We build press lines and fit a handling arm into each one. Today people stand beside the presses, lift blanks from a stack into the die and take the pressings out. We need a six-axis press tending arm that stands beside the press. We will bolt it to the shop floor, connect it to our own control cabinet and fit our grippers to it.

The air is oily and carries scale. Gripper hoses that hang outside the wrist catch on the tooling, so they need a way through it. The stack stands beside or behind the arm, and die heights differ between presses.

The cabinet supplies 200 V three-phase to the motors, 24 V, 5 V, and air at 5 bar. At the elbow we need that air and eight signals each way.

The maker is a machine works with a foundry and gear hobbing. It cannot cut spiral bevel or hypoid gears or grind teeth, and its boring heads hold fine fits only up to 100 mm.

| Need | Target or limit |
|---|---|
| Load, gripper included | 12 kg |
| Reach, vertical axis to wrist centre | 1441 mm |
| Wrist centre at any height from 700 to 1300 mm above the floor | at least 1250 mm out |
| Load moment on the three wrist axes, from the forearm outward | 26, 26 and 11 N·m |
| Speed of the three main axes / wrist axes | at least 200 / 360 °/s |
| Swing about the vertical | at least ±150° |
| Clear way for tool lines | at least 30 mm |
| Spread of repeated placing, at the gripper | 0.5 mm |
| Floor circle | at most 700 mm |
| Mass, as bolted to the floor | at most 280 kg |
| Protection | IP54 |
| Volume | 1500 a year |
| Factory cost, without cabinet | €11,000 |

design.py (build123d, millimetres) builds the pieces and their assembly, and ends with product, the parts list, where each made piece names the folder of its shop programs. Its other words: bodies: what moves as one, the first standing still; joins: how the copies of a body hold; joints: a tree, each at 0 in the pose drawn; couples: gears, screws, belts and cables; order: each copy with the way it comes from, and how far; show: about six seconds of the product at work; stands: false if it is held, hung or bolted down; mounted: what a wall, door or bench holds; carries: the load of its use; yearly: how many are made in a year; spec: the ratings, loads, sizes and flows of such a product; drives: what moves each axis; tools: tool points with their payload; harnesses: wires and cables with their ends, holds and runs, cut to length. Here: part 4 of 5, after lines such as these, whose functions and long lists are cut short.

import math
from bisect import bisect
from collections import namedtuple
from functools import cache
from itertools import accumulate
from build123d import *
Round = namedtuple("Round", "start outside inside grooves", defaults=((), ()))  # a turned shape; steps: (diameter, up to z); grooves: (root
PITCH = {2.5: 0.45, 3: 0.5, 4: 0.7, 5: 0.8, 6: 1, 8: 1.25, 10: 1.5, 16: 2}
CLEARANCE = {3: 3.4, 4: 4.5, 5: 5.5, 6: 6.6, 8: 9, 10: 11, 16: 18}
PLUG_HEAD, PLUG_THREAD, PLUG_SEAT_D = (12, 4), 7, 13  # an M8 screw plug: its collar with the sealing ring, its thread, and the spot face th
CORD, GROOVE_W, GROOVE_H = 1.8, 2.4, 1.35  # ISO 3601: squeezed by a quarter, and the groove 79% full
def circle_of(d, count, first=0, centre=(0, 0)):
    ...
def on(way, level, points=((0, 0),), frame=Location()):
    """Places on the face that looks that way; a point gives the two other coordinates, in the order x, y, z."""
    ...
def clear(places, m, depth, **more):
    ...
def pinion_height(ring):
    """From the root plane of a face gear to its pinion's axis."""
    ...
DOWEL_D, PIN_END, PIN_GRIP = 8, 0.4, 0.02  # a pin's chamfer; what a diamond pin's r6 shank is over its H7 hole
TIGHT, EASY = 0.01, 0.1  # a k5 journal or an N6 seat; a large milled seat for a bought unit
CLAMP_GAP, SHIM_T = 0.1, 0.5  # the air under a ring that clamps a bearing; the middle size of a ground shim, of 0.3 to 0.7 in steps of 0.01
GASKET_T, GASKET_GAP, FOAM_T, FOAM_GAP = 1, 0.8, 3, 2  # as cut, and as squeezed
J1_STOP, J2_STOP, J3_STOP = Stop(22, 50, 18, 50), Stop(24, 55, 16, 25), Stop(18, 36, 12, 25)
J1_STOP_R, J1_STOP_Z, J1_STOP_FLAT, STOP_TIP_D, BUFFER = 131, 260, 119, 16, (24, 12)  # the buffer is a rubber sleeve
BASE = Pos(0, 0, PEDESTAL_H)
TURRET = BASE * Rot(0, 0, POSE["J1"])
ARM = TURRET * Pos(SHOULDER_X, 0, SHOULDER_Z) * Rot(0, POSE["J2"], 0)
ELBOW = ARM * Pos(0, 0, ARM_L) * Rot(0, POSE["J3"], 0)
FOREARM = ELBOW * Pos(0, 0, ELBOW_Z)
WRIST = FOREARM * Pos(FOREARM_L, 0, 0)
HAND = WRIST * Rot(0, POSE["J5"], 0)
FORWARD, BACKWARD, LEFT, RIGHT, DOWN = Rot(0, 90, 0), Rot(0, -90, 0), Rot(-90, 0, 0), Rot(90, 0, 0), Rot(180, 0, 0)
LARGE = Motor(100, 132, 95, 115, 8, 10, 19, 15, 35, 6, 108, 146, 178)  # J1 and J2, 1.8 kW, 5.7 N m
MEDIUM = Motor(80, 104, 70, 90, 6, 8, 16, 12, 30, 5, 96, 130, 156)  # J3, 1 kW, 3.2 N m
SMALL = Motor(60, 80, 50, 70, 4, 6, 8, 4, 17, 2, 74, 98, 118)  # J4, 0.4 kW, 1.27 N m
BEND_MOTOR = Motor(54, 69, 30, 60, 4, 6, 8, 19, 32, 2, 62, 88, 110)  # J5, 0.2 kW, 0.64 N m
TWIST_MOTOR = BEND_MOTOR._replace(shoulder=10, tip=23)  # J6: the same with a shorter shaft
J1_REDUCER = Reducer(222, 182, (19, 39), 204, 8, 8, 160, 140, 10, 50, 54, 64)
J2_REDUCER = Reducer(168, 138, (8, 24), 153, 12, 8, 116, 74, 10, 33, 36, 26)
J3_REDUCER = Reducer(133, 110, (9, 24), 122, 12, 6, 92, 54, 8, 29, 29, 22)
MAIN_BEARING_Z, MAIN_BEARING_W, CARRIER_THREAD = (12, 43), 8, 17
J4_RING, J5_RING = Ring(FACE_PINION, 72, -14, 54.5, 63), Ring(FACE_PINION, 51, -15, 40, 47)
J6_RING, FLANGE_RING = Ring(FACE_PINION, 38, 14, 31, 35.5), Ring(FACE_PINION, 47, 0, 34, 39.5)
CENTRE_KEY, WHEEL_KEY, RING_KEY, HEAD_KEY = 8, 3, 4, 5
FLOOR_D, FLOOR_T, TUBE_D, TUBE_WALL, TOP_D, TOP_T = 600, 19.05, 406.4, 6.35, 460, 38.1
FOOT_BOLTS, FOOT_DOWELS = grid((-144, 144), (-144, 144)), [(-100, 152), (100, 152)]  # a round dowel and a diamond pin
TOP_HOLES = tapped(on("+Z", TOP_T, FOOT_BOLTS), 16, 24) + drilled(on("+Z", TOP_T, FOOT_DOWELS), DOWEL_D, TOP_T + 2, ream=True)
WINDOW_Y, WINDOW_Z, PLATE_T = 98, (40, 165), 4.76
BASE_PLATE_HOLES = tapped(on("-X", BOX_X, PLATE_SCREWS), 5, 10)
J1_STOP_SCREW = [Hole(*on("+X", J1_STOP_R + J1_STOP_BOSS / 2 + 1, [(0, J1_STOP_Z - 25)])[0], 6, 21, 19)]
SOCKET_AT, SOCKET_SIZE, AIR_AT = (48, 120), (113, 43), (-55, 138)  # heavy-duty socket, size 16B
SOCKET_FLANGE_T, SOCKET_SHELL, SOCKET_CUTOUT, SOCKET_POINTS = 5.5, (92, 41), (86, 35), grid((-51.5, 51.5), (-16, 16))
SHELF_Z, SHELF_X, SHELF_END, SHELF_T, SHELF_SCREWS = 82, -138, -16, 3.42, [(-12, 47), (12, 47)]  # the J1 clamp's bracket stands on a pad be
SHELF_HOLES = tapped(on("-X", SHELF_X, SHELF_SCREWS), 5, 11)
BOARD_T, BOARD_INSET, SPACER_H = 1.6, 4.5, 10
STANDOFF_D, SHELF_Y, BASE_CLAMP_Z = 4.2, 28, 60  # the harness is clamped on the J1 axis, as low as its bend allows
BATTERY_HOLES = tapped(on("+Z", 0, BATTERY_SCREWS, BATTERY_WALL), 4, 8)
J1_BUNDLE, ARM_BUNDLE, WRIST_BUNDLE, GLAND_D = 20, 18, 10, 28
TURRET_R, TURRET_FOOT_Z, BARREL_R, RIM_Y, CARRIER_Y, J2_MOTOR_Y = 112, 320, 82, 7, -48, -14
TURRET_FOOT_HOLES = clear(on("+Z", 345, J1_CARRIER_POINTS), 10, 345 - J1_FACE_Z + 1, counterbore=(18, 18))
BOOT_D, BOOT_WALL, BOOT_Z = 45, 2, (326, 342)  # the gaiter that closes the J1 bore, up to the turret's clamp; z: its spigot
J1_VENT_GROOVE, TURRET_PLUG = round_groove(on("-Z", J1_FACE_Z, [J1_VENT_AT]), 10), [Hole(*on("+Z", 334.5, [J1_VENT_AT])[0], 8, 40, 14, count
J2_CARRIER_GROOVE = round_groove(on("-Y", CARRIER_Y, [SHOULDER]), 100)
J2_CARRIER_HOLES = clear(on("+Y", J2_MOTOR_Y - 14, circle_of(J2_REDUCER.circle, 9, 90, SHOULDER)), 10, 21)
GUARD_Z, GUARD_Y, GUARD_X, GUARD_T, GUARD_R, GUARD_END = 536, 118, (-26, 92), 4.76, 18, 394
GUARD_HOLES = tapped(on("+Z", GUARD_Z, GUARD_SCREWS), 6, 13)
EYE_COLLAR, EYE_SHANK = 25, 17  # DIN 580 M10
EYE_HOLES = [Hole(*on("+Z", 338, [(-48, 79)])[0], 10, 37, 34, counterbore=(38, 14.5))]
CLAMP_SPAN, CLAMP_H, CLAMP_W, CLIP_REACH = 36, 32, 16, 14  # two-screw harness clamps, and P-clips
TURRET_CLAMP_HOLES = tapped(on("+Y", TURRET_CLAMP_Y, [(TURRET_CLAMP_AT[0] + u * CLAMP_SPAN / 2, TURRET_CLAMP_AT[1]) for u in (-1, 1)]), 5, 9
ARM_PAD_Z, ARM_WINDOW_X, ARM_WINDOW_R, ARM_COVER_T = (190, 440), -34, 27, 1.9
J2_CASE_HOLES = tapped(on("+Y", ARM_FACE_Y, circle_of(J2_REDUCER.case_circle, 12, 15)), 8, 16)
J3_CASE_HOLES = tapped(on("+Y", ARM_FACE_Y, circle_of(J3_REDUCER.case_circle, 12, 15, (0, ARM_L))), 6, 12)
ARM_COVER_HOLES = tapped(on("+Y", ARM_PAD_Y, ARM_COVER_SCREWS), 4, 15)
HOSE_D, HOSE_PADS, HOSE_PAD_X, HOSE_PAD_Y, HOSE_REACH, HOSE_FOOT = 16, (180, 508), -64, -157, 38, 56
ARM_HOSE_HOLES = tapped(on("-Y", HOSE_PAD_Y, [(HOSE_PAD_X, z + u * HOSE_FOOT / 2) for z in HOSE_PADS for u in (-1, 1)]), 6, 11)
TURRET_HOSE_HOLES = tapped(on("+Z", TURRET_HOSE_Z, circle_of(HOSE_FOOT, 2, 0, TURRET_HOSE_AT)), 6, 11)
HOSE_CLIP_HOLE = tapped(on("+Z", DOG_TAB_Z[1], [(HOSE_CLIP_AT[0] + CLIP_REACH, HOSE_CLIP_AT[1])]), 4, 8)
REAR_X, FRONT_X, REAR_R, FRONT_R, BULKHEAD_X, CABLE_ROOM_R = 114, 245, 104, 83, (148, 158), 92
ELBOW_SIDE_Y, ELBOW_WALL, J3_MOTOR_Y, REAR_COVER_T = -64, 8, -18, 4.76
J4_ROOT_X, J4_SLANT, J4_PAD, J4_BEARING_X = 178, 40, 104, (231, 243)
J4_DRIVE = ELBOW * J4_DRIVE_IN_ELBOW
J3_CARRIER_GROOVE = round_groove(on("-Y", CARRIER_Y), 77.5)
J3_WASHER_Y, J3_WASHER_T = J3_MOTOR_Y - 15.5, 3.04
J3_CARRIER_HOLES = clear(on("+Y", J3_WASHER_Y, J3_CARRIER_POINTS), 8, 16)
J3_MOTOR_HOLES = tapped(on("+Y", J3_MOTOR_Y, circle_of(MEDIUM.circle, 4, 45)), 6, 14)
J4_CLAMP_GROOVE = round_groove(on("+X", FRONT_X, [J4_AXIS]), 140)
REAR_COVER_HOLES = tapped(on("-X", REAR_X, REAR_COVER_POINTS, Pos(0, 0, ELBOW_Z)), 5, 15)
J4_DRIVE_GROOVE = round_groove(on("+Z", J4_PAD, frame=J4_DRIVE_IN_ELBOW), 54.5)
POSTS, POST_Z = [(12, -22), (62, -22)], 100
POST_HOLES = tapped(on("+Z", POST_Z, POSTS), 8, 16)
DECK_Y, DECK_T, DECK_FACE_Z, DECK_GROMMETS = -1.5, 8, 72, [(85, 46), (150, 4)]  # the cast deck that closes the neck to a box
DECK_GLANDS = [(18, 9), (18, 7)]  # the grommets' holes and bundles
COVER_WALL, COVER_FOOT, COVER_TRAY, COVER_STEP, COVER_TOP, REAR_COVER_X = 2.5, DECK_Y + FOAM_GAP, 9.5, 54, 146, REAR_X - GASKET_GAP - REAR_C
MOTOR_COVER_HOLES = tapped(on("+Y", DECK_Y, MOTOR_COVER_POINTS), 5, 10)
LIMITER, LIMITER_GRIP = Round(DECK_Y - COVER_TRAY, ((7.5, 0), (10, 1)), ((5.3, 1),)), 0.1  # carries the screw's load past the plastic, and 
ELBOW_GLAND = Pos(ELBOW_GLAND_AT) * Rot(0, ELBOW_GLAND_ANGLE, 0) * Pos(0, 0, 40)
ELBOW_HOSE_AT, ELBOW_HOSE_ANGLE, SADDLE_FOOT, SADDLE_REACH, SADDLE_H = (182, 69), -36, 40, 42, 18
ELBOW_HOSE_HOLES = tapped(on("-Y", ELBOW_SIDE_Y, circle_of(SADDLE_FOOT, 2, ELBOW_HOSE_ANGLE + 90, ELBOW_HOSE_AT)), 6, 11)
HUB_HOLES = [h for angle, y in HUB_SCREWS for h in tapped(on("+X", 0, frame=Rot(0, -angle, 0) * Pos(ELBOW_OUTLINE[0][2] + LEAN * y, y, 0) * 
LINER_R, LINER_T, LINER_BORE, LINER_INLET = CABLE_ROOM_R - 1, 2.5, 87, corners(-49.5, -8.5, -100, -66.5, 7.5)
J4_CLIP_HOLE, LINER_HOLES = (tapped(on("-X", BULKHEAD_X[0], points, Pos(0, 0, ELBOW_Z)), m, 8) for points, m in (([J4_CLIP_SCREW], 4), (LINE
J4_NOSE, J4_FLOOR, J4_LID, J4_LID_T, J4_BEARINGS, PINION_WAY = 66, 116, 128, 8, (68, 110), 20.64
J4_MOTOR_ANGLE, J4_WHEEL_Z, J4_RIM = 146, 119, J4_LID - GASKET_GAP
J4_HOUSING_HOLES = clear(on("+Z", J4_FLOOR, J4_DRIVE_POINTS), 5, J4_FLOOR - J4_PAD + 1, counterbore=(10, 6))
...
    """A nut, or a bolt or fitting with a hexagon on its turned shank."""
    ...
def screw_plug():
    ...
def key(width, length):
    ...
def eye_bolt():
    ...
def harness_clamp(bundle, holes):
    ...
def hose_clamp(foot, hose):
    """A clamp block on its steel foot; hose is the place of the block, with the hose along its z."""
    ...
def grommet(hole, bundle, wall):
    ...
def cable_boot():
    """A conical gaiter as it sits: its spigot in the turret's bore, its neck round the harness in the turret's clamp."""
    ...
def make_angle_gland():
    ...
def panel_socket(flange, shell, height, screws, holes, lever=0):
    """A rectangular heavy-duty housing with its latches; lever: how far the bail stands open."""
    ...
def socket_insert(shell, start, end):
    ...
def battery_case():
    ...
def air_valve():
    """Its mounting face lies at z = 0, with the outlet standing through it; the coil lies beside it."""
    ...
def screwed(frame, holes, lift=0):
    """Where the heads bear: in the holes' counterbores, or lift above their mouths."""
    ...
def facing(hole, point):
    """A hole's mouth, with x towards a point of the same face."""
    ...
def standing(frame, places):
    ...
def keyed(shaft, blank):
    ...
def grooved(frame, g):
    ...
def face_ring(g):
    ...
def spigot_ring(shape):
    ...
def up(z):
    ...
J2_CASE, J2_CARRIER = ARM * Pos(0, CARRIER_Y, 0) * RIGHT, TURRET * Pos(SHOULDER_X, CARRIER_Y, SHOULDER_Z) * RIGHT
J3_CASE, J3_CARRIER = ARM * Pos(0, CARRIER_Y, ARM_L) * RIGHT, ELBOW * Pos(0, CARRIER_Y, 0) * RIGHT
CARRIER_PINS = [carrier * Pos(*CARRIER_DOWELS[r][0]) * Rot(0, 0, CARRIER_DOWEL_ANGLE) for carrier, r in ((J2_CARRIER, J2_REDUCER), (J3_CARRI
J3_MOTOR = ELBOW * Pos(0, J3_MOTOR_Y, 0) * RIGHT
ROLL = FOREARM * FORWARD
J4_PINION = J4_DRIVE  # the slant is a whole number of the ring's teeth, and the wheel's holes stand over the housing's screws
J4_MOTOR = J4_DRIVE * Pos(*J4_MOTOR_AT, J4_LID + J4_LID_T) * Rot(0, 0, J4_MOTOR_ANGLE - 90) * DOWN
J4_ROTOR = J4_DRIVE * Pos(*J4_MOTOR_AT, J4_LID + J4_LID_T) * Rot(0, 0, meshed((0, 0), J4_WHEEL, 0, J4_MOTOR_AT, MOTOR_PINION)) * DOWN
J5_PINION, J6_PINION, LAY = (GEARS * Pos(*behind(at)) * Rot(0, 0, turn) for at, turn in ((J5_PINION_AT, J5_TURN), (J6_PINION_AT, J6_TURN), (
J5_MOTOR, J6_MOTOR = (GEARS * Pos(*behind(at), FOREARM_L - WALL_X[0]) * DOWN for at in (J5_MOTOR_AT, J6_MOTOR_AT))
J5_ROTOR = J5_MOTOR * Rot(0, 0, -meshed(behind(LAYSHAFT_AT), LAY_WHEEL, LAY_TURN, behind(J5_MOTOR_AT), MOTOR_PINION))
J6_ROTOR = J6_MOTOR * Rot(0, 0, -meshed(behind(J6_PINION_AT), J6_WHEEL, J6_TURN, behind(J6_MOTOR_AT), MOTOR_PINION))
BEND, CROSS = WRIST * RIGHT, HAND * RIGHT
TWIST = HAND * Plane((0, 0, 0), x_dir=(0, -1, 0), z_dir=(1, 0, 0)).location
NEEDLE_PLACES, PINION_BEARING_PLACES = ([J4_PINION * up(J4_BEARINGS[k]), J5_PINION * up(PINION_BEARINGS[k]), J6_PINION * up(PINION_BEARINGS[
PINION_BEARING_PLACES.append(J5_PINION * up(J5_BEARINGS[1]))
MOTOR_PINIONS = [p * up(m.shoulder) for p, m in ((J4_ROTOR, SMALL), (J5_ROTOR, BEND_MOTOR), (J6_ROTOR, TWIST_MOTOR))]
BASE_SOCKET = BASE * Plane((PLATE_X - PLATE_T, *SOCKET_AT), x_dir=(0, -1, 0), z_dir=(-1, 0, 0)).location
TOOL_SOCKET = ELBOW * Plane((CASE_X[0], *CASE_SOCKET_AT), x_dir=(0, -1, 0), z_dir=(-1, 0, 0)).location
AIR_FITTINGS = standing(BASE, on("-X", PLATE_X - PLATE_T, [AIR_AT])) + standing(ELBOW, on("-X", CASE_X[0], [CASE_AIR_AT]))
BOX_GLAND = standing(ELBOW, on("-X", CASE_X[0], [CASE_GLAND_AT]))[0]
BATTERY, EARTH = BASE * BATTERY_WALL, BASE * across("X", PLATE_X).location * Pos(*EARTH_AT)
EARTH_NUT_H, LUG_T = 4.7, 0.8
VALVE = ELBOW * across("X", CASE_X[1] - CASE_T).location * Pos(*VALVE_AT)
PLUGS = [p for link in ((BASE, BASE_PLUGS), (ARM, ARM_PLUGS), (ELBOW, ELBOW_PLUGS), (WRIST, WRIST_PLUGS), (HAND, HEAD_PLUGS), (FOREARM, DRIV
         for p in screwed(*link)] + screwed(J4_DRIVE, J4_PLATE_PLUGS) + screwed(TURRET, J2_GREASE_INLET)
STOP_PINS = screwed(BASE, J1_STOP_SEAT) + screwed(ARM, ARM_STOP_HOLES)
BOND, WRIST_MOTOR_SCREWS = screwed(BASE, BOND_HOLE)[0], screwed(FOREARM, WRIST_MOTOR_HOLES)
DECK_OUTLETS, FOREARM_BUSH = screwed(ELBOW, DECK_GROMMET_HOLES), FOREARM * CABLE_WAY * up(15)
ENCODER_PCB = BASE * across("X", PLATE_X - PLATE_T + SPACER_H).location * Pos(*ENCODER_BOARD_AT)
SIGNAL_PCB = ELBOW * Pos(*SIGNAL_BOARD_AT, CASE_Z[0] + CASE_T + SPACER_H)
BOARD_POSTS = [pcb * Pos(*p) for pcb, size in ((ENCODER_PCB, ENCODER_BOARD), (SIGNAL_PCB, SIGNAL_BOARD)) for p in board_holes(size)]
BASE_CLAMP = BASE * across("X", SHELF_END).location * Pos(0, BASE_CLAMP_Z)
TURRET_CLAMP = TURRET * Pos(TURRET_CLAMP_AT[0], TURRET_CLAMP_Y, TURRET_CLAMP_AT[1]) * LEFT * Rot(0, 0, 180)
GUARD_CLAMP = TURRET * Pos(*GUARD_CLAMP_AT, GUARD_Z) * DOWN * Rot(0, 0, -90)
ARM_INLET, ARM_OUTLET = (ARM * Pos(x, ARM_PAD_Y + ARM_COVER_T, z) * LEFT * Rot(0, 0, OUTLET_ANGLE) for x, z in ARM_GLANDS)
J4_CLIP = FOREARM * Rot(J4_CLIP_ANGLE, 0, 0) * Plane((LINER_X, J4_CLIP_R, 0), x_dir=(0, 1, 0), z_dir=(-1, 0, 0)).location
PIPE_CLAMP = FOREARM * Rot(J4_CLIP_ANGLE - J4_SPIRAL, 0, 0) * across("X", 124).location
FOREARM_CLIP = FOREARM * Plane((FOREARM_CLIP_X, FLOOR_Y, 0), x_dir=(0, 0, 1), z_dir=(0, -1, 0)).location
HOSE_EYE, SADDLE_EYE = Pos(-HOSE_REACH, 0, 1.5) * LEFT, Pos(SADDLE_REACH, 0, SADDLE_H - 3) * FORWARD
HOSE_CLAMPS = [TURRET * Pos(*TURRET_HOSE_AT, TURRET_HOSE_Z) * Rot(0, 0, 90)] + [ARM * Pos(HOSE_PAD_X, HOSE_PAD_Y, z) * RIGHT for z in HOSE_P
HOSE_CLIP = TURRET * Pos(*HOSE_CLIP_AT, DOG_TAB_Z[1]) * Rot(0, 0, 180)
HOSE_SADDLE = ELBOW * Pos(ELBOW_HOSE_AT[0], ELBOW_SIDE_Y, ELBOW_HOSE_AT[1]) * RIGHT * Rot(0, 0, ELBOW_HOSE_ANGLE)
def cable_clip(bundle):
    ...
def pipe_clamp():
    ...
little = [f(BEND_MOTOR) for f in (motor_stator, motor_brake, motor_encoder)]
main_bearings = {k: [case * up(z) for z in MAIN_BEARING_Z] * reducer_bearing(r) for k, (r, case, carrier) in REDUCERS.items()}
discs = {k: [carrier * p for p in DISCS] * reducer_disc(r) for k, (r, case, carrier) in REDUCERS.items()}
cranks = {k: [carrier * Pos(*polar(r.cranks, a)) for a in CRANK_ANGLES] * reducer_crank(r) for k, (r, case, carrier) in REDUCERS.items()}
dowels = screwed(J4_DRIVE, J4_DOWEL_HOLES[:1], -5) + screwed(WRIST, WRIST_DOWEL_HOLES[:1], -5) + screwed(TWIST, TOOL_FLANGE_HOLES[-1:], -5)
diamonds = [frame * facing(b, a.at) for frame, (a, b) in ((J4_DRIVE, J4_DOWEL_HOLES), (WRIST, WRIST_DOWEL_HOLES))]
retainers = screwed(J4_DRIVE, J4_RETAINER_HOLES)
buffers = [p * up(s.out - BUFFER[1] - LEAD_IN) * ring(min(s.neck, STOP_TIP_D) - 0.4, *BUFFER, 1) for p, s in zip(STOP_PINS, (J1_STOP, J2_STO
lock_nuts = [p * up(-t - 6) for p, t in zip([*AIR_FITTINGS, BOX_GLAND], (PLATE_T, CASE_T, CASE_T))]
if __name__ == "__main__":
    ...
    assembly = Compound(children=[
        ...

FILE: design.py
        STOP_PINS[0] * make_j1_stop_pin(),  # J1 stop pin-1
        STOP_PINS[1] * make_j2_stop_pin(),  # J2 stop pin-1
        STOP_PINS[2] * make_j3_stop_pin(),  # J3 stop pin-1
        BASE * Pos(J1_STOP_R + J1_STOP_PIN.outside[0][0] / 2 + 12, 0, J1_STOP_SCREW[0].at.Z) * FORWARD * set_screw(6, 12),  # Stop set screw-1
        buffers[0],  # J1 stop buffer-1
        buffers[1],  # J2 stop buffer-1
        buffers[2],  # J3 stop buffer-1
        *PLUGS * screw_plug(),  # Oil plug
        BASE * make_connector_gasket(),  # Connector gasket-1
        BASE * make_connector_plate(),  # Connector plate-1
        *screwed(BASE, BASE_PLATE_HOLES, GASKET_GAP + PLATE_T) * screw(5, 12, "button"),  # Plate screw
        BASE_SOCKET * panel_socket(SOCKET_SIZE, SOCKET_SHELL, 30, SOCKET_POINTS, CLEARANCE[4], 15),  # Base socket-1
        BASE_SOCKET * socket_insert(SOCKET_SHELL, -8, 24),  # Base socket insert-1
        *[BASE_SOCKET * Pos(*p, SOCKET_FLANGE_T) for p in SOCKET_POINTS] * screw(4, 10),  # Socket screw
        *AIR_FITTINGS * hexagon(19, 0, 7, Round(-14, ((12, 1), (16, 18), (12, 26))), 4),  # Air fitting
        *lock_nuts * hexagon(18, 0, 6, hole=12),  # Lock nut
        BASE * make_cable_bracket(),  # Cable bracket-1
        *screwed(BASE, SHELF_HOLES, SHELF_T) * screw(5, 12),  # Cable bracket screw
        BASE_CLAMP * harness_clamp(J1_BUNDLE, 5),  # Base clamp-1
        BATTERY * battery_case(),  # Battery case-1
        *screwed(BASE, BATTERY_HOLES, 4) * screw(4, 10, "button"),  # Case screw
        EARTH * up(-PLATE_T) * turned(Round(0, ((5, 16),))),  # Earth stud-1

        *[EARTH, EARTH * up(EARTH_NUT_H + LUG_T)] * hexagon(8, 0, EARTH_NUT_H, hole=5),  # Earth nut
        BOND * up(LUG_T) * screw(5, 10),  # Earth screw-1
        ENCODER_PCB * make_encoder_board(),  # Encoder board-1
        *[p * up(-SPACER_H) for p in BOARD_POSTS[:4]] * ring(3, STANDOFF_D, SPACER_H, 0),  # Standoff
        *BOARD_POSTS[4:] * hexagon(5.5, -SPACER_H, 0, hole=3),  # Board spacer
        *[p * up(-SPACER_H - CASE_T) * DOWN for p in BOARD_POSTS[4:]] * screw(3, 6, "button"),  # Spacer screw
        *[p * up(BOARD_T) for p in BOARD_POSTS] * screw(3, 6),  # Board screw
        TURRET * make_cable_tube(),  # Cable tube-1
        TURRET * up(CABLE_TUBE.grooves[0][1]) * spigot_ring(CABLE_TUBE),  # Tube O-ring-1
        TURRET * make_turret(),  # Turret-1
        *screwed(TURRET, TURRET_FOOT_HOLES) * screw(10, 45),  # J1 carrier screw
        TURRET * Pos(-J1_STOP_R, 0) * make_j1_dog(),  # J1 dog-1
        grooved(TURRET, J1_VENT_GROOVE) * face_ring(J1_VENT_GROOVE),  # J1 outlet O-ring-1
        *CARRIER_PINS * diamond_pin(DOWEL_D, 10, 10),  # Carrier dowel
        screwed(TURRET, EYE_HOLES)[0] * Rot(0, 0, -20) * eye_bolt(),  # Eye bolt-1
        TURRET * cable_boot(),  # Cable boot-1
        TURRET_CLAMP * harness_clamp(J1_BUNDLE + 2 * BOOT_WALL, CLEARANCE[5]),  # Turret clamp-1
        *screwed(TURRET, TURRET_CLAMP_HOLES, CLAMP_H) * screw(5, 40),  # Turret clamp screw
        TURRET * make_cable_guard(),  # Cable guard-1
        *screwed(TURRET, GUARD_HOLES, GUARD_T) * screw(6, 16, "button"),  # Guard screw
        GUARD_CLAMP * harness_clamp(ARM_BUNDLE, 5),  # Guard clamp-1
        *[c * Pos(*p, -t) * DOWN for c, t in ((BASE_CLAMP, SHELF_T), (GUARD_CLAMP, GUARD_T)) for p in circle_of(CLAMP_SPAN, 2)] * screw(5, 30, "button"),  # Clamp screw
        J2_CASE * reducer_case(J2_REDUCER),  # J2 reducer case-1
        J2_CARRIER * reducer_carrier(J2_REDUCER),  # J2 reducer carrier-1
        *main_bearings[2],  # J2 reducer bearing
        *discs[2],  # J2 reducer disc
        *cranks[2],  # J2 reducer crankshaft
        J2_CARRIER * Rot(0, 0, 180) * reducer_input(J2_REDUCER, LARGE, CARRIER_Y - J2_MOTOR_Y),  # J2 reducer input-1
        J2_CASE * up(J2_REDUCER.flange[1] + 5) * o_ring(J2_REDUCER.pilot - 3, 2),  # J2 O-ring-1
        grooved(TURRET, J2_CARRIER_GROOVE) * face_ring(J2_CARRIER_GROOVE),  # J2 carrier O-ring-1
        *screwed(TURRET, J2_CARRIER_HOLES) * screw(10, 35),  # J2 carrier screw
        *screwed(ARM, J2_CASE_HOLES, 16) * screw(8, 30),  # J2 case screw
        ARM * make_lower_arm(),  # Lower arm-1
        ARM * make_arm_cover(),  # Arm cover-1
        *screwed(ARM, ARM_COVER_HOLES, ARM_COVER_T) * screw(4, 10, "button"),  # Arm cover screw
        ARM_INLET * grommet(GLAND_D, ARM_BUNDLE, ARM_COVER_T),  # Arm gland-1
        ARM_OUTLET * make_angle_gland(),  # Angle gland-1
        *HOSE_CLAMPS * hose_clamp(HOSE_FOOT, HOSE_EYE),  # Conduit clamp
        HOSE_SADDLE * hose_clamp(SADDLE_FOOT, SADDLE_EYE),  # Conduit saddle-1
        HOSE_SADDLE * SADDLE_EYE * turned(Round(-15, ((HOSE_D + 0.1, 15), (HOSE_D + 3, 27)), ((4.4, 17), (11, 27)))),  # Gripper socket-1
        *(screwed(TURRET, TURRET_HOSE_HOLES, 3) + screwed(ARM, ARM_HOSE_HOLES, 3) + screwed(ELBOW, ELBOW_HOSE_HOLES, 3)) * screw(6, 10, "button"),  # Conduit screw
        J3_CASE * reducer_case(J3_REDUCER),  # J3 reducer case-1
        J3_CARRIER * reducer_carrier(J3_REDUCER),  # J3 reducer carrier-1
        *main_bearings[3],  # J3 reducer bearing
        *discs[3],  # J3 reducer disc
        *cranks[3],  # J3 reducer crankshaft
        J3_CARRIER * reducer_input(J3_REDUCER, MEDIUM, CARRIER_Y - J3_MOTOR_Y),  # J3 reducer input-1
        J3_CASE * up(J3_REDUCER.flange[1] + 5) * o_ring(J3_REDUCER.pilot - 3, 2),  # J3 O-ring-1
        grooved(ELBOW, J3_CARRIER_GROOVE) * face_ring(J3_CARRIER_GROOVE),  # J3 carrier O-ring-1
        ELBOW * Pos(0, J3_WASHER_Y + J3_WASHER_T, 0) * RIGHT * make_j3_washer(),  # J3 washer-1
        *screwed(ELBOW, J3_CARRIER_HOLES, J3_WASHER_T) * screw(8, 30),  # J3 carrier screw
        *screwed(ARM, J3_CASE_HOLES, 15) * screw(6, 25),  # J3 case screw
        ELBOW * make_elbow_housing(),  # Elbow housing-1
        *screwed(ELBOW, HUB_HOLES) * screw(5, 8),  # Blanking screw
        J3_MOTOR * motor_stator(MEDIUM),  # J3 motor stator-1
        J3_MOTOR * motor_rotor(MEDIUM),  # J3 motor rotor-1
        J3_MOTOR * motor_brake(MEDIUM),  # J3 motor brake-1
        J3_MOTOR * motor_encoder(MEDIUM),  # J3 motor encoder-1
        J3_MOTOR * up(1.75) * o_ring(MEDIUM.pilot - 2.4, 1.5),  # J3 spigot O-ring-1
        *screwed(ELBOW, J3_MOTOR_HOLES, MEDIUM.flange) * screw(6, 20),  # J3 flange screw
        ELBOW * make_cover_gasket(),  # Cover gasket-1
        ELBOW * make_motor_cover(),  # Motor cover-1
        *screwed(ELBOW, MOTOR_COVER_HOLES, COVER_TRAY - DECK_Y) * turned(LIMITER, lead_in=0.1),  # Cover limiter
        *screwed(ELBOW, MOTOR_COVER_HOLES, COVER_TRAY - DECK_Y + 1) * screw(5, 20),  # Elbow cover screw
        DECK_OUTLETS[0] * grommet(*DECK_GLANDS[0], DECK_T),  # Cover grommet-1
        DECK_OUTLETS[1] * grommet(*DECK_GLANDS[1], DECK_T),  # J4 grommet-1
        ELBOW * ELBOW_GLAND * up(-4) * turned(Round(-10, ((GLAND_D + 0.6, 0), (GLAND_D + 8, 6)), ((ARM_BUNDLE, 6),)), lead_in=1),  # Elbow gland-1
        ELBOW * make_box_bracket(),  # Box bracket-1
        *screwed(ELBOW, POST_HOLES, PLATE_T) * screw(8, 16),  # Post screw
        ELBOW * make_box_tray(),  # Box tray-1
        ELBOW * make_box_hood(),  # Box hood-1
        *[ELBOW * Pos(x, 0, 0) for x in (CASE_X[0] + CASE_T, CASE_X[1] - CASE_T - FOAM_T)] * make_box_gasket(),  # Box gasket
        *standing(ELBOW, on("+Z", CASE_Z[0] + 2 * CASE_T, BRACKET_SCREWS + HOOD_SCREW)) * turned(Round(-0.9, ((5.4, 0), (7.9, 2)), ((4, 2),)), lead_in=0),  # Clinch nut
        *standing(ELBOW, on("-Z", POST_Z, BRACKET_SCREWS)) * screw(4, 10),  # Box screw
        standing(ELBOW, on("-Z", CASE_Z[0], HOOD_SCREW))[0] * screw(4, 6, "button"),  # Hood screw-1
        SIGNAL_PCB * make_signal_board(),  # Signal board-1
        BOX_GLAND * hexagon(15, 0, 3.5, Round(-8, ((12, 5.5), (16.7, 17), (13, 22))), 7),  # Box gland-1
        TOOL_SOCKET * panel_socket((62, 30), TOOL_SHELL, 26, circle_of(TOOL_SOCKET_SPAN, 2), 3),  # Tool socket-1
        TOOL_SOCKET * socket_insert(TOOL_SHELL, 0, 25),  # Tool socket insert-1
        *standing(ELBOW, on("+X", CASE_X[0] + CASE_T, TOOL_SOCKET_SCREWS)) * screw(3, 6),  # Tool socket screw
        VALVE * air_valve(),  # Air valve-1
        *[VALVE * Pos(*p, CASE_T) for p in VALVE_SCREWS] * screw(3, 6),  # Valve screw
        grooved(ELBOW, J4_DRIVE_GROOVE) * face_ring(J4_DRIVE_GROOVE),  # J4 drive O-ring-1
        J4_DRIVE * make_j4_drive_housing(),  # J4 drive housing-1
        J4_DRIVE * make_j4_gasket(),  # J4 gasket-1
        *screwed(J4_DRIVE, J4_HOUSING_HOLES) * screw(5, 16),  # J4 housing screw
        J4_DRIVE * make_j4_motor_plate(),  # J4 motor plate-1
        *screwed(J4_DRIVE, J4_PLATE_HOLES) * screw(4, 16),  # J4 plate screw
        *dowels * turned(Round(0, ((4, 10),)), lead_in=PIN_END),  # Dowel
        *diamonds * diamond_pin(4, 5, 5),  # Diamond pin
        J4_MOTOR * motor_stator(SMALL),  # J4 motor stator-1
        J4_ROTOR * motor_rotor(SMALL),  # J4 motor rotor-1
        J4_MOTOR * motor_brake(SMALL),  # J4 motor brake-1
        J4_MOTOR * motor_encoder(SMALL),  # J4 motor encoder-1
        J4_MOTOR * up(1.75) * o_ring(SMALL.pilot - 2.4, 1.5),  # J4 spigot O-ring-1
        *MOTOR_PINIONS * make_motor_pinion(),  # Motor pinion
        *[screwed(p, SET_SCREW_HOLE)[0] for p in MOTOR_PINIONS] * set_screw(2.5, 2.5),  # Pinion set screw
        *([J4_MOTOR * Pos(*at, -SMALL.flange) * DOWN for at in circle_of(SMALL.circle, 4, 45)] + [p * up(1) for p in WRIST_MOTOR_SCREWS]) * screw(4, 14),  # Small flange screw
        *WRIST_MOTOR_SCREWS * ring(4.2, 8, 1, 0),  # Sealing washer
        J4_PINION * make_j4_pinion_shaft(),  # J4 pinion shaft-1
        J4_PINION * up(J4_WHEEL_Z) * make_j4_wheel(),  # J4 wheel-1
        *PINION_BEARING_PLACES * inner_race(10, 22, 6),  # Pinion bearing inner
        *PINION_BEARING_PLACES * outer_race(10, 22, 6),  # Pinion bearing outer
        *NEEDLE_PLACES * ring(NEEDLE_D + 0.03, 22, NEEDLE_W),  # Needle bearing outer
        *[p * up(NEEDLE_W) for p in NEEDLE_PLACES[::2]] * make_bearing_sleeve(),  # Bearing sleeve
        NEEDLE_PLACES[1] * up(NEEDLE_W) * make_j5_bearing_sleeve(),  # J5 bearing sleeve-1
        *[J4_PINION * up(J4_FLOOR), J5_PINION * up(GEAR_FLOOR)] * make_wheel_spacer(),  # Wheel spacer
        J6_PINION * up(GEAR_FLOOR) * make_bearing_collar(),  # Bearing collar-1
        *[keyed(*p) for p in ((J4_PINION, J4_SHAFT), (J5_PINION, J5_SHAFT), (LAY, LAYSHAFT))] * key(WHEEL_KEY, WHEEL_W),  # Wheel key
        *retainers * ring(3.2, 9, 0.8, 0),  # Retainer washer
        *[p * up(0.8) for p in retainers] * screw(3, 6, "button"),  # Retainer screw
        WRIST * make_retaining_plate(),  # Retaining plate-1
        *screwed(WRIST, WRIST_RETAINER_HOLES, RETAINER_T) * screw(3, 8),  # Retaining plate screw
        FOREARM * Pos(J4_ROOT_X, 0, 0) * BACKWARD * make_j4_ring_gear(),  # J4 ring gear-1
        ROLL * make_j4_sleeve(),  # J4 sleeve-1
        ROLL * up(BULKHEAD_X[0]) * lip_seal(85, 100, 8),  # J4 rear seal-1
        ROLL * up(J4_BEARING_X[0]) * roller_race(110, 135, 12, True),  # J4 bearing inner-1
        ROLL * up(J4_BEARING_X[0]) * roller_race(110, 135, 12, False),  # J4 bearing outer-1
        *[ROLL * up(x) for x in (J4_BEARING_X[0] - SHIM_T, J4_BEARING_X[1])] * make_j4_shim(),  # J4 shim
        grooved(ELBOW, J4_CLAMP_GROOVE) * face_ring(J4_CLAMP_GROOVE),  # J4 clamp O-ring-1
        ROLL * make_j4_clamp_ring(),  # J4 clamp ring-1
        ROLL * up(ROOT_X[0] - 2) * DOWN * lip_seal(120, 132, 6),  # J4 front seal-1
        *screwed(ROLL, J4_CLAMP_RING_HOLES, -0.12) * screw(4, 16, "countersunk"),  # J4 ring screw
        ROLL * make_j4_pipe(),  # J4 pipe-1
        PIPE_CLAMP * pipe_clamp(),  # Pipe clip-1
        *[J4_CLIP, FOREARM_CLIP] * cable_clip(WRIST_BUNDLE),  # Cable clip
        HOSE_CLIP * cable_clip(HOSE_D),  # Conduit clip-1
        FOREARM * make_cable_liner(),  # Cable liner-1
        *screwed(ELBOW, LINER_HOLES, LINER_T - 0.09) * screw(3, 8, "countersunk"),  # Liner screw
        screwed(ELBOW, J4_CLIP_HOLE, LINER_T + 1.5)[0] * screw(4, 10, "button"),  # Spiral clip screw-1
        *(screwed(FOREARM, FOREARM_CLIP_HOLE, 1.5) + screwed(TURRET, HOSE_CLIP_HOLE, 1.5)) * screw(4, 6),  # Clip screw
        ROLL * up(REAR_X - GASKET_T) * make_rear_gasket(),  # Rear gasket-1
        ROLL * up(REAR_COVER_X) * make_rear_cover(),  # Rear cover-1
        ROLL * up(REAR_COVER_X - GROOVE_W / 2) * o_ring(53.5, CORD),  # Pipe O-ring-1
        *screwed(ELBOW, REAR_COVER_HOLES, REAR_X - REAR_COVER_X) * screw(5, 16),  # Rear cover screw
        ROLL * make_pipe_bush(),  # Pipe bush-1
        *screwed(ROLL, PIPE_BUSH_HOLES) * screw(4, 10),  # Bush screw
        FOREARM * make_forearm(),  # Forearm-1
        *screwed(FOREARM, ROOT_HOLES) * screw(6, 35),  # Forearm screw
        *screwed(FOREARM, TROUGH_HOLES) * screw(6, 40),  # Trough screw
        grooved(FOREARM, ROOT_GROOVE) * face_ring(ROOT_GROOVE),  # Forearm O-ring-1
        ROLL * up(J4_BEARING_X[1] + CLAMP_GAP) * wear_sleeve(ROOT_SEAL_D, 11.4),  # J4 wear sleeve-1
        FOREARM * facing(ROOT_DOWEL_HOLES[0], (J4_BEARING_X[1], 0, 0)) * diamond_pin(6, 8, 8),  # Forearm dowel-1
        FOREARM_BUSH * ring(WRIST_BUNDLE, 20.6, 12, 1),  # Forearm bush-1
        FOREARM * make_forearm_brace(),  # Forearm brace-1
        *screwed(FOREARM, BRACE_RIB_HOLES, BRACE_T) * screw(6, 20, "button"),  # Brace screw
        grooved(FOREARM, WRIST_GROOVE) * laid_o_ring(WRIST_GROOVE.circles),  # Wrist O-ring-1
        FOREARM * make_forearm_gasket(),  # Forearm gasket-1
        *screwed(FOREARM, FOREARM_SHELL_HOLES[:2] + FOREARM_SHELL_HOLES[4:]) * ring(*GASKET_SPACER, FRAME_GAP, 0),  # Gasket spacer
        *screwed(FOREARM, FOREARM_SHELL_HOLES[2:4], -DOWEL_DEPTH) * ring(GASKET_SPACER[0], GASKET_SPACER[1] - TIGHT, 2 * DOWEL_DEPTH + FRAME_GAP),  # Cover dowel
        FOREARM * make_forearm_cover(),  # Forearm cover-1
        *screwed(FOREARM, SHELL_HOLES) * screw(4, 40),  # Forearm cover screw
        *[J5_MOTOR, J6_MOTOR] * little[0],  # Wrist motor stator
        J5_ROTOR * motor_rotor(BEND_MOTOR),  # J5 motor rotor-1
        J6_ROTOR * motor_rotor(TWIST_MOTOR),  # J6 motor rotor-1
        *[J5_MOTOR, J6_MOTOR] * little[1],  # Wrist motor brake
        *[J5_MOTOR, J6_MOTOR] * little[2],  # Wrist motor encoder
        *[p * up(1.75) for p in (J5_MOTOR, J6_MOTOR)] * o_ring(BEND_MOTOR.pilot - 2.4, 1.5),  # Wrist spigot O-ring
        WRIST * make_wrist_housing(),  # Wrist housing-1

        *screwed(WRIST, WRIST_INNER_HOLES) * screw(5, 20),  # Wrist inner screw
        *screwed(WRIST, WRIST_OUTER_HOLES, WALL_X[1] - WALL_X[0] + BRACE_HEAD) * screw(5, 45),  # Wrist outer screw
        J5_PINION * make_j5_pinion_shaft(),  # J5 pinion shaft-1
        J6_PINION * make_j6_pinion_shaft(),  # J6 pinion shaft-1
        LAY * make_layshaft(),  # Layshaft-1
        J5_PINION * up(WHEEL_PLANES[0]) * make_j5_wheel(),  # J5 wheel-1
        LAY * up(WHEEL_PLANES[1]) * make_lay_wheel(),  # Lay wheel-1
        J6_PINION * up(WHEEL_PLANES[2]) * make_j6_wheel(),  # J6 wheel-1
        keyed(J6_PINION, J6_SHAFT) * key(J6_KEY, WHEEL_W),  # J6 wheel key-1
        J6_PINION * up(J6_SEAT[1] + 0.5) * ring(3.2, 12, 1.5, 0),  # J6 wheel washer-1
        J6_PINION * up(J6_SEAT[1] + 2) * screw(3, 8, "button"),  # J6 wheel screw-1
        LAY * up(LAYSHAFT.start) * inner_race(6, 19, 6),  # Layshaft front bearing inner-1
        LAY * up(LAYSHAFT.start) * outer_race(6, 19, 6),  # Layshaft front bearing outer-1
        LAY * up(END_FLOAT - WRIST_REAR) * inner_race(6, 15, 5),  # Layshaft bearing inner-1
        LAY * up(END_FLOAT - WRIST_REAR) * outer_race(6, 15, 5),  # Layshaft bearing outer-1
        BEND * up(-WRIST_IN) * lip_seal(55, 68, 6),  # J5 seal-1
        CROSS * up(J5_BEARING_V[0]) * roller_race(35, 95, 15, True, clear(on("+Z", 15, J5_INNER_POINTS), 4, 16)),  # J5 bearing inner-1
        BEND * up(J5_BEARING_V[0]) * roller_race(35, 95, 15, False, clear(on("+Z", 15, J5_OUTER_POINTS), 4, 16, counterbore=(8, 4.4))),  # J5 bearing outer-1
        *screwed(WRIST, J5_BEARING_HOLES, 10.6) * screw(4, 16),  # J5 outer screw
        CROSS * up(J5_BEARING_V[1]) * make_j5_shim(),  # J5 shim-1
        CROSS * up(J5_ROOT_V) * make_j5_ring_gear(),  # J5 ring gear-1
        keyed(CROSS * up(J5_ROOT_V), RING_BLANKS[J5_RING]) * key(HEAD_KEY, HEAD_KEY_V[1] - HEAD_KEY_V[0]),  # Head key-1
        *screwed(CROSS * up(J5_ROOT_V), RING_HOLES[J5_RING], -0.12) * screw(4, 30, "countersunk"),  # J5 inner screw
        CROSS * make_cross_shaft(),  # Cross shaft-1
        *[CROSS * up(v) for v in CROSS_BEARINGS[:2]] * inner_race(12, 24, 6),  # Cross front bearing inner
        *[CROSS * up(v) for v in CROSS_BEARINGS[:2]] * outer_race(12, 24, 6),  # Cross front bearing outer
        CROSS * up(CROSS_BEARINGS[2] - CROSS_SPAN) * make_cross_spacer(),  # Cross spacer-1
        CROSS * up(CROSS_BEARINGS[2]) * inner_race(12, 24, 6),  # Cross bearing inner-1
        CROSS * up(CROSS_BEARINGS[2]) * outer_race(12, 24, 6),  # Cross bearing outer-1
        CROSS * up(J5_ROOT_V) * ring(12.1, 15.5, J6_SHIM_T, 0),  # Backlash shim-1
        keyed(CROSS, CROSS_SHAFT) * key(RING_KEY, 8),  # Cross key-1
        CROSS * up(J6_ROOT_V) * make_j6_ring_gear(),  # J6 ring gear-1
        CROSS * up(CROSS_END) * ring(4.3, 20, 1.5, 0),  # Cross washer-1
        CROSS * up(CROSS_END + 1.5) * screw(4, 10),  # Cross screw-1
        BEND * make_wrist_cap(),  # Wrist cap-1
        BEND * up(WRIST_CAP.grooves[0][1]) * spigot_ring(WRIST_CAP),  # Cap O-ring-1
        *screwed(BEND, WRIST_CAP_HOLES, -0.09) * screw(3, 10, "countersunk"),  # Cap screw
        HAND * make_wrist_head(),  # Wrist head-1
        CROSS * up(HEAD_R + 0.3) * wear_sleeve(HEAD_SEAL_D, 7.6),  # J5 wear sleeve-1
        TWIST * up(HEAD_X[0] + 1) * lip_seal(55, 68, 6),  # J6 rear seal-1
        TWIST * up(HEAD_X[1]) * make_j6_shim(),  # J6 shim-1
        TWIST * make_j6_back_ring(),  # J6 back ring-1
        TWIST * up(BACK_RING.grooves[0][1]) * spigot_ring(BACK_RING),  # Back O-ring-1
        grooved(TWIST, BACK_RING_GROOVE) * face_ring(BACK_RING_GROOVE),  # Nose O-ring-1
        TWIST * make_j6_nose_ring(),  # J6 nose ring-1
        *screwed(TWIST, NOSE_RING_HOLES) * screw(3, 30),  # Nose screw
        TWIST * up(NOSE_X) * DOWN * lip_seal(70, 78, 5),  # J6 front seal-1
        TWIST * up(J6_BEARING_X[0]) * roller_race(60, 76, 8, True),  # J6 bearing inner-1
        TWIST * up(J6_BEARING_X[0]) * roller_race(60, 76, 8, False),  # J6 bearing outer-1
        TWIST * make_tool_flange(),  # Tool flange-1
        keyed(TWIST, TOOL_FLANGE) * key(RING_KEY, 20),  # Flange key-1
        TWIST * up(pinion_height(FLANGE_RING)) * DOWN * make_flange_ring_gear(),  # Flange ring gear-1
        TWIST * up(pinion_height(FLANGE_RING)) * DOWN * snap_ring(TOOL_FLANGE.grooves[0][0]),  # Snap ring-1
        HAND * make_tool_plate(),  # Tool plate-1
        *screwed(HAND, TOOL_PLATE_HOLES) * screw(4, 16),  # Tool plate screw
        HAND * make_tool_boom(),  # Tool boom-1
        *screwed(HAND, BOOM_HOLES, BOOM_T) * screw(5, 12, "button"),  # Boom screw
    ])


# ---------------------------------------------------------------- parts list
COUNTS = {
    21: "Oil plug",
    12: "J2 case screw, J3 case screw, Small flange screw",
    9: "J1 carrier screw, J2 carrier screw, J3 carrier screw",
    8: "J1 case screw, Main flange screw, Board screw, Arm cover screw, Conduit screw, Sealing washer, J4 ring screw, Rear cover screw, J5 outer screw, J5 inner screw, "
       "Nose screw, Tool plate screw",
    7: "Boom screw",
    6: "Plate screw, Elbow cover screw, Cover limiter, Forearm screw, Forearm cover screw",
    5: "J4 plate screw, Clinch nut",
    4: "Foot washer, Foot stud, Foot nut, Socket screw, Standoff, Board spacer, Spacer screw, Clamp screw, J3 flange screw, Box screw, "
       "J4 housing screw, Bush screw, Brace screw, Cap screw, Gasket spacer, Pinion bearing inner, Pinion bearing outer",
    3: "J1 reducer crankshaft, Lock nut, J2 reducer crankshaft, Conduit clamp, J3 reducer crankshaft, Motor pinion, Pinion set screw, "
       "Needle bearing outer, Retaining plate screw, Wheel key, Dowel",
    2: "Carrier dowel, Diamond pin, J1 reducer bearing, J1 reducer disc, Main motor stator, Main motor rotor, Main motor brake, Main motor encoder, Main spigot O-ring, J4 shim, "
       "Air fitting, Cable bracket screw, Case screw, Earth nut, Turret clamp screw, Guard screw, J2 reducer bearing, J2 reducer disc, J3 reducer bearing, J3 reducer disc, "
       "Post screw, Box gasket, Tool socket screw, Valve screw, Wheel spacer, Cable clip, Trough screw, Wrist motor stator, Wrist motor brake, "
       "Wrist motor encoder, Wrist spigot O-ring, Wrist inner screw, Wrist outer screw, Bearing sleeve, Cross front bearing inner, "
       "Cross front bearing outer, Retainer washer, Retainer screw, Clip screw, Liner screw, Cover dowel, Blanking screw"}
COUNT = {name: n for n, names in COUNTS.items() for name in names.split(", ")}
YELLOW, BLACK = "#e8c410 paint", "#17181a paint"
# The foundry delivers A356 solution-treated and aged, to T6.
IRON, CAST_ALLOY, ALLOY, MILD, SHEET, GEAR_STEEL = "cast iron", "aluminium A356", "aluminium 6061-T6", "mild steel S235", "steel DC01", "case-hardening steel 16MnCr5"


def named(text):
    """Copies by name: "Oil plug" is all of them, "Oil plug:5" one, "Oil plug:3-4" a run."""
    copies = []
    for name, _, run in (item.partition(":") for item in text.split(", ")):
        ends = [int(k) for k in run.split("-")] if run else [1, COUNT.get(name, 1)]
        copies += [name] if name[0] == "@" else [f"{name}-{k}" for k in range(ends[0], ends[-1] + 1)]
    return copies


def made(names, material, finish, **more):
    return {name: {"folder": name.lower().replace(" ", "_"), "material": material, "finish": finish, **more} for name in names.split(", ")}


def bought(what, material, finish, grams=None, threads=None):
    return {"bought": what, "material": material, "finish": finish, **({"grams": grams} if grams else {}), **({"threads": threads} if threads else {})}


def thread(d, start, end, male=False, points=((0, 0),), pitch=None):
    return [{"male": male, "d": d, "pitch": pitch or PITCH[d], "from": [*p, start], "to": [*p, end]} for p in points]


def motor_parts(name, what, grams, rotors=None, threads=None, flange=None):
    what = f"AC servo motor 200 V {what} with shaft seal, 24 V holding brake and absolute encoder"
    return {f"{name} motor stator": bought(what, "steel", "black paint", 0.56 * grams, flange), f"{name} motor brake": bought(what, "steel", "black paint", 0.18 * grams),
            f"{name} motor encoder": bought(what, "PBT-GF30", "#c0281e plastic", 0.04 * grams),
            **{f"{rotor} motor rotor": bought(what, "steel", "steel", 0.22 * grams, threads) for rotor in rotors or [name]}}


def reducer_parts(name, r, what, grams):
    parts = ("case", "carrier", "bearing", "disc", "crankshaft", "input")
    return {f"{name} reducer {part}": bought(f"two-stage cycloidal reducer {what}, with main bearings and output seal", "steel", "blackened steel" if part == "case" else "steel", mass,
                                             part == "carrier" and thread(r.screw, 0, CARRIER_THREAD, points=carrier_points(r))) for part, mass in zip(parts, grams)}


# The three reducers are filled to nine tenths with NLGI 00 grease, and the gear rooms of J4, wrist and head to three quarters with ISO VG 150 gear oil.
# Every screw goes in with medium-strength thread locker, which also seals the holes that are tapped through into a gear room.
STANDARD = {
    "ISO4762 M3x6": "Valve screw, Board screw, Tool socket screw", "ISO4762 M3x8": "Retaining plate screw", "ISO4762 M3x30": "Nose screw", "ISO4762 M4x6": "Clip screw", "ISO4762 M5x12": "Cable bracket screw",
    "ISO4762 M4x10": "Socket screw, Box screw, Cross screw, Bush screw", "ISO4762 M4x14": "Small flange screw", "ISO4762 M4x16": "J4 plate screw, J5 outer screw, Tool plate screw",
    "ISO4762 M4x40": "Forearm cover screw", "ISO4762 M5x16": "J4 housing screw, Rear cover screw", "ISO4762 M5x20": "Elbow cover screw, Wrist inner screw",
    "ISO4762 M5x8": "Blanking screw", "ISO4762 M5x10": "Earth screw", "ISO4762 M5x45": "Wrist outer screw", "ISO4762 M5x40": "Turret clamp screw", "ISO4762 M6x20": "J3 flange screw", "ISO4762 M6x25 12.9": "J3 case screw",
    "ISO4762 M6x35": "Forearm screw", "ISO4762 M6x40": "Trough screw", "ISO4762 M8x16": "Post screw", "ISO4762 M8x20": "Main flange screw", "ISO4762 M8x30 12.9": "J2 case screw, J3 carrier screw",
    "ISO4762 M8x35 12.9": "J1 case screw", "ISO4762 M10x35 12.9": "J2 carrier screw", "ISO4762 M10x45 12.9": "J1 carrier screw",
    "ISO7380 M3x6": "Retainer screw, Spacer screw", "ISO7380 M3x8": "J6 wheel screw", "ISO7380 M4x10": "Arm cover screw, Case screw, Spiral clip screw", "ISO7380 M5x12": "Plate screw, Boom screw",
    "ISO7380 M4x6": "Hood screw", "ISO7380 M5x30": "Clamp screw", "ISO7380 M6x10": "Conduit screw", "ISO7380 M6x16": "Guard screw, J1 pinion screw",
    "ISO4026 M2.5x2.5": "Pinion set screw", "ISO4026 M6x12": "Stop set screw", "ISO7380 M6x20": "Brace screw", "STUD M5x16": "Earth stud", "ISO4032 M5": "Earth nut",
    "ISO10642 M3x8": "Liner screw", "ISO10642 M3x10": "Cap screw", "ISO10642 M4x16": "J4 ring screw", "ISO10642 M4x30 10.9": "J5 inner screw", "ROD M16x60": "Foot stud", "ISO4032 M16": "Foot nut", "ISO7089 M16": "Foot washer",
    "ISO4035 M12x1.5": "Lock nut", "ISO2338 8x30": "Foot dowel", "ISO2338 4x10": "Dowel", "STANDOFF M3x10": "Standoff", "CLINCH M4": "Clinch nut",
    "BEARING 6900": "Pinion bearing inner, Pinion bearing outer", "BEARING 696": "Layshaft bearing inner, Layshaft bearing outer", "BEARING 6901": "Cross bearing inner, Cross bearing outer, "
    "Cross front bearing inner, Cross front bearing outer", "BEARING 626": "Layshaft front bearing inner, Layshaft front bearing outer",
    "ORING 179x2": "J1 O-ring", "ORING 135x2": "J2 O-ring", "ORING 107x2": "J3 O-ring", "ORING 92.6x1.5": "Main spigot O-ring", "ORING 67.6x1.5": "J3 spigot O-ring",
    "ORING 47.6x1.5": "J4 spigot O-ring", "ORING 27.6x1.5": "Wrist spigot O-ring", "ORING 47.3x1.8": "Tube O-ring", "ORING 100x1.8": "J2 carrier O-ring", "ORING 77.5x1.8": "J3 carrier O-ring",
    "ORING 54.5x1.8": "J4 drive O-ring", "ORING 140x1.8": "J4 clamp O-ring", "ORING 104.5x1.8": "Forearm O-ring", "ORING 92.3x1.8": "Cap O-ring", "ORING 79.3x1.8": "Back O-ring",
    "ORING 79x1.8": "Nose O-ring", "ORING 10x1.8": "J1 outlet O-ring", "ORING 53.5x1.8": "Pipe O-ring"}
RACES = {"J1 centre": "thin ball bearing 6811, 55 x 72 x 9", "J4": "crossed roller bearing RB11012, 110 x 135 x 12",
         "J5": "crossed roller bearing CRBE 03515 B, 35 x 95 x 15, with through holes in both rings", "J6": "crossed roller bearing RA6008, 60 x 76 x 8"}
SEALS = {"J1": "48 x 62 x 8", "J4 rear": "85 x 100 x 8", "J4 front": "120 x 132 x 6", "J5": "55 x 68 x 6", "J6 rear": "55 x 68 x 6", "J6 front": "70 x 78 x 5"}
WASHERS = {"J1 pinion washer": "6.4 x 24 x 2", "Retainer washer": "3.2 x 9 x 0.8", "Cross washer": "4.3 x 20 x 1.5", "J6 wheel washer": "3.2 x 12 x 1.5"}
BASE_POLES = "modular: 6 poles 500 V 16 A, 12 poles 250 V 10 A, 2 x 25 poles 50 V 4 A, and earth"
CLAMP_THREADS = thread(5, 0, CLAMP_H, points=circle_of(CLAMP_SPAN, 2))
PIECES = {
    **made("Floor flange, Pedestal tube", MILD, YELLOW), **made("Top plate", MILD, BLACK, threads=thread(16, TOP_T, TOP_T - TOP_HOLES[0].thread, points=FOOT_BOLTS)),
    **made("Base", IRON, BLACK), **made("Turret", IRON, YELLOW),
    **made("Lower arm, Elbow housing, J4 drive housing, Forearm, Forearm cover", CAST_ALLOY, YELLOW), **made("Wrist housing, Wrist head", CAST_ALLOY, BLACK),
    **made("Motor cover", "ABS", "#e8c410 plastic"), **made("Pipe bush, Cable liner", "acetal (POM)", "light grey plastic"), **made("J4 shim, J5 shim, J6 shim", "spring steel", "steel"),
    **made("Connector gasket, J4 gasket, Forearm gasket, Rear gasket", "rubber NBR", "black rubber"),
    **made("Cover gasket", "foam", "black rubber"), **made("Box gasket", "foam", "light grey rubber"),
    **made("J1 stop pin, J2 stop pin, J3 stop pin, J1 dog", "alloy steel 42CrMo4", "blackened steel"),
    **made("J1 centre wheel, J1 pinion, Motor pinion, J4 wheel, J5 wheel, Lay wheel, J6 wheel, J4 pinion shaft, J5 pinion shaft, J6 pinion shaft, Layshaft, Cross shaft, "
           "J4 ring gear, J5 ring gear, J6 ring gear, Flange ring gear", GEAR_STEEL, "steel"),
    **made("Cable tube, J4 sleeve, Bearing sleeve, J5 bearing sleeve, Cross spacer, Wheel spacer, Bearing collar", "steel C45", "steel"), **made("Tool flange", "steel C45", "blackened steel"),
    **made("J4 clamp ring, Wrist cap, J6 back ring, J6 nose ring, J4 pipe, J4 motor plate", ALLOY, "black anodised"), **made("Tool plate", ALLOY, "aluminium"),
    **made("Tool boom", "aluminium 5052-H32", "aluminium"), **made("Rear cover", "aluminium 5052-H32", "#3c4046 paint"),
    **made("Box tray, Box hood", "aluminium 5052-H32", "#d5d5d0 paint"), **made("Box bracket", MILD, "#d5d5d0 paint"),
    **made("Forearm brace, J3 washer, Retaining plate", "structural steel S355", "zinc steel"), **made("Connector plate, Cable bracket", MILD, BLACK), **made("Cable guard", MILD, YELLOW), **made("Arm cover", SHEET, YELLOW), **made("Encoder board, Signal board", "FR4", "green"),
    **{name: {"bought": what} for what, names in STANDARD.items() for name in names.split(", ")},
    **motor_parts("Main", "1.8 kW 5.7 N m", 6500, threads=thread(6, LARGE.tip, LARGE.tip - 16)), **motor_parts("J3", "1 kW 3.2 N m", 3300),
    **motor_parts("J4", "0.4 kW 1.27 N m", 1850), **motor_parts("Wrist", "0.2 kW 0.64 N m, tapped flange,", 1300, ("J5", "J6"),
                                                                  flange=thread(4, 0, -BEND_MOTOR.flange, points=circle_of(BEND_MOTOR.circle, 4, 45))),
    **reducer_parts("J1", J1_REDUCER, "size 50C, hollow, ratio 32.5, 490 N m", (4300, 5100, 240, 1020, 210, 390)),
    **reducer_parts("J2", J2_REDUCER, "size 60N, ratio 120, 600 N m", (2550, 2600, 170, 580, 220, 300)),
    **reducer_parts("J3", J3_REDUCER, "size 25N, ratio 108, 245 N m", (1300, 1300, 120, 270, 150, 180)),
    **{f"{name} bearing {part}": bought(what, "bearing steel 100Cr6", "steel") for name, what in RACES.items() for part in ("inner", "outer")},
    **{f"{name} seal": bought(f"radial shaft seal {size}", "rubber NBR", "black rubber") for name, size in SEALS.items()},
    **{name: bought(f"plain washer {size}", "steel", "steel") for name, size in WASHERS.items()},
    **{f"{name} key": bought(f"parallel key DIN 6885 B {size}", "steel C45", "steel") for name, size in (("Wheel", "3 x 3 x 8"), ("J6 wheel", "2 x 2 x 8"), ("Cross", "4 x 4 x 8"), ("Flange", "4 x 4 x 20"), ("Head", "5 x 5 x 12"))},
    "Oil plug": bought("hexagon socket screw plug M8 with a collar of 12 and a captive copper sealing ring", "steel", "blackened steel", threads=thread(8, 0, -PLUG_THREAD, True)),
    **{f"J{axis} stop buffer": bought(f"buffer sleeve {d} x 24 x 12, 90 Shore A", "rubber NBR", "black rubber") for axis, d in enumerate((STOP_TIP_D, J2_STOP.neck, J3_STOP.neck), 1)},
    "Needle bearing outer": bought("needle roller bearing RNA4900 without inner ring, 14 x 22 x 13", "bearing steel 100Cr6", "steel", 17),
    "Backlash shim": bought("ground shim ring 12 x 15.5 x 0.5, from a set in steps of 0.01", "spring steel", "steel"),
    "Gasket spacer": bought("spacer ring 4.2 x 6 x 2", "stainless steel 304", "steel"), "Cover limiter": bought("flanged compression limiter for M5, 7.5 x 12", "steel", "blackened steel"),
    **{name: bought(f"diamond locating pin {size}, hardened and ground, shank r6, head e7", "steel", "steel")
       for name, size in (("Carrier dowel", "8 x 20"), ("Foot diamond pin", "8 x 30"), ("Forearm dowel", "6 x 16"), ("Diamond pin", "4 x 10"))},
    "Cover dowel": bought("dowel sleeve 4.2 x 6 x 10", "stainless steel 304", "steel"),
    "Board spacer": bought("hexagon spacer M3 x 10, tapped through", "brass", "nickel", threads=thread(3, 0, -SPACER_H)),
    "Sealing washer": bought("copper sealing washer DIN 7603 A 4 x 8 x 1", "copper", "copper"),
    "Eye bolt": bought("eye bolt DIN 580 M10", "steel", "blackened steel", 110, thread(10, 0, -EYE_SHANK, True)),
    "Air fitting": bought("bulkhead push-in air fitting M12 x 1.5 for 6 mm hose", "brass", "nickel", 28, thread(12, 0, -14, True, pitch=1.5)),
    "Box gland": bought("cable gland M12 x 1.5 for 3 to 7 mm", "PA6", "black plastic", 5, thread(12, 0, -8, True, pitch=1.5)),
    "Base socket": bought(f"heavy-duty bulkhead socket size 16B, {BASE_POLES}", "aluminium", "#8b8f90 paint", 190),
    "Base socket insert": bought(f"heavy-duty bulkhead socket size 16B, {BASE_POLES}", "PC", "#55595a plastic", 110),
    "Tool socket": bought("bulkhead socket for the tool's signals, 24 poles, 50 V 5 A", "aluminium", "light grey paint", 50, thread(3, 0, SOCKET_FLANGE_T, points=circle_of(TOOL_SOCKET_SPAN, 2))),
    "Tool socket insert": bought("bulkhead socket for the tool's signals, 24 poles, 50 V 5 A", "PC", "light grey plastic", 20),
    "Battery case": bought("panel battery case with gasket and outside lid, holding four alkaline cells, 6 V", "ABS", "black plastic", 150),
    "Air valve": bought("3/2 solenoid air valve 24 V 1 W, 7 bar, with 6 mm push-in ports", "aluminium", "aluminium", 70, thread(3, 0, -7, points=VALVE_SCREWS)),
    "Wrist O-ring": bought("O-ring 85 x 1.8, laid to the shape of its groove", "rubber NBR", "black rubber"),
    "Snap ring": {**bought("snap ring WR60 for a 60 mm shaft", "spring steel", "blackened steel"), "flexible": True},
    **{f"{name} wear sleeve": bought(f"thin-wall wear sleeve for a {d} mm seal track", "stainless steel 304", "steel") for name, d in (("J4", ROOT_SEAL_D), ("J5", HEAD_SEAL_D))},
    "Base clamp": bought("two-piece cable clamp 20 mm with M5 inserts", "PA6", "black plastic", 20, CLAMP_THREADS),
    "Guard clamp": bought("two-piece cable clamp 18 mm with M5 inserts", "PA6", "black plastic", 20, CLAMP_THREADS),
    "Turret clamp": bought("two-piece cable clamp 24 mm", "PA6", "black plastic", 18), "Cable boot": bought("conical cable gaiter 45 / 20", "rubber NBR", "black rubber"),
    "Conduit clamp": bought("conduit clamp 16 mm on a long foot", "steel", "black paint", 70), "Conduit saddle": bought("conduit clamp 16 mm on a short foot", "steel", "black paint", 65),
    "Conduit clip": bought("conduit P-clip 16 mm", "PA6", "black plastic"), "Angle gland": bought("split right-angle cable gland 28 / 18", "rubber NBR", "black rubber"),
    "Arm gland": bought("split cable grommet 28 / 18", "rubber NBR", "black rubber"), "Elbow gland": bought("split cable bush 28 / 18", "rubber NBR", "black rubber"),
    **{name: bought(f"split sealing grommet {hole} / {bundle}", "rubber NBR", "black rubber") for name, (hole, bundle) in zip(("Cover grommet", "J4 grommet"), DECK_GLANDS)},
    "Forearm bush": bought("split sealing bush 19 / 10", "rubber NBR", "black rubber"), "Cable clip": bought("cable P-clip 10 mm", "PA6", "black plastic"),
    "Pipe clip": bought("band clip for a 54 mm pipe, with a 10 mm cable clamp on a stand-off", "PA6", "black plastic"),
    "Gripper socket": bought("M12 cable socket, 4 poles, 60 V 4 A, with conduit adapter", "PA6", "black plastic", 14)}

# ---------------------------------------------------------------- what moves as one, and how
BODIES = {
    "frame": "Floor flange, Pedestal tube, Top plate, Base",
    "J1 rotor": "Main motor rotor:1, J1 pinion, J1 pinion washer, J1 pinion screw",
    "J1 input": "J1 reducer input, J1 centre wheel, J1 centre bearing inner",
    "turret": "Turret, J1 reducer carrier, J1 reducer disc, J1 reducer crankshaft, Cable tube, Tube O-ring, J1 carrier screw, J1 dog, Eye bolt, Turret clamp, Turret clamp screw, Cable guard, "
              "Guard screw, Guard clamp, Clamp screw:3-4, J2 reducer carrier, J2 reducer disc, J2 reducer crankshaft, J2 carrier screw, Main motor stator:2, Main motor brake:2, "
              "Main motor encoder:2, Main spigot O-ring:2, J2 carrier O-ring, Main flange screw:5-8, Conduit clamp:1, Conduit screw:1-2, Conduit clip, Clip screw:2, "
              "J1 outlet O-ring, Oil plug:18, Oil plug:21, Cable boot, Carrier dowel:1",
    "J2 rotor": "Main motor rotor:2, J2 reducer input",
    "lower arm": "Lower arm, J2 reducer case, J2 reducer bearing, J2 O-ring, J2 case screw, J3 reducer case, J3 reducer bearing, J3 O-ring, J3 case screw, J2 stop pin, J3 stop pin, J2 stop buffer, J3 stop buffer, Oil plug:4-7, "
                 "Arm cover, Arm cover screw, Arm gland, Angle gland, Conduit clamp:2-3, Conduit screw:3-6",
    "elbow": "Elbow housing, J3 reducer carrier, J3 reducer disc, J3 reducer crankshaft, J3 carrier screw, J3 motor stator, J3 motor brake, J3 motor encoder, J3 spigot O-ring, "
             "J3 flange screw, Motor cover, Elbow cover screw, Cover grommet, Elbow gland, Gripper socket, Conduit saddle, Conduit screw:7-8, Oil plug:8-9, Box bracket, Post screw, Box tray, Box hood, "
             "Clinch nut, Box screw, Signal board, Board spacer, Spacer screw, Board screw:5-8, Box gland, Air fitting:2, Lock nut:2-3, Tool socket, Tool socket insert, Tool socket screw, "
             "J4 drive housing, J4 housing screw, J4 motor plate, J4 plate screw, Dowel:1, Diamond pin:1, J4 motor stator, J4 motor brake, J4 motor encoder, Small flange screw:1-4, "
             "Pinion bearing outer:1, Retainer washer, Retainer screw, J4 rear seal, J4 bearing outer, J4 clamp ring, J4 front seal, J4 ring screw, Cable clip:1, Spiral clip screw, "
             "Rear cover, Rear cover screw, Pipe bush, Bush screw, Needle bearing outer:1, Bearing sleeve:1, J3 carrier O-ring, J4 drive O-ring, J4 clamp O-ring, J4 spigot O-ring, "
             "J4 gasket, Cover limiter, Cable liner, Liner screw, Air valve, Valve screw, J3 washer, Carrier dowel:2, Cover gasket, Rear gasket, Box gasket, J4 grommet, Pipe O-ring, "
             "J4 shim, Oil plug:19-20, Blanking screw, Hood screw",
    "J3 rotor": "J3 motor rotor, J3 reducer input",
    "J4 rotor": "J4 motor rotor, Motor pinion:1, Pinion set screw:1",
    "J4 pinion": "J4 pinion shaft, J4 wheel, Pinion bearing inner:1, Wheel spacer:1, Wheel key:1",
    "forearm": "Forearm, J4 ring gear, J4 sleeve, J4 bearing inner, J4 pipe, Forearm screw, Trough screw, Forearm cover, Forearm cover screw, Wrist motor stator, Wrist motor brake, Wrist motor encoder, "
               "Small flange screw:5-12, Wrist housing, Wrist inner screw, Wrist outer screw, Dowel:2, Diamond pin:2, Oil plug:10-13, Pinion bearing outer:2-4, Layshaft bearing outer, Retaining plate, "
               "Retaining plate screw, J5 seal, J5 bearing outer, J5 outer screw, Wrist cap, Cap screw, Cable clip:2, Clip screw:1, Pipe clip, "
               "Needle bearing outer:2-3, Bearing sleeve:2, J5 bearing sleeve, Layshaft front bearing outer, "
               "Forearm O-ring, J4 wear sleeve, Sealing washer, Wrist O-ring, Forearm gasket, Gasket spacer, Cover dowel, Wrist spigot O-ring, Cap O-ring, "
               "Forearm dowel, Forearm bush, Forearm brace, Brace screw, Oil plug:16-17",
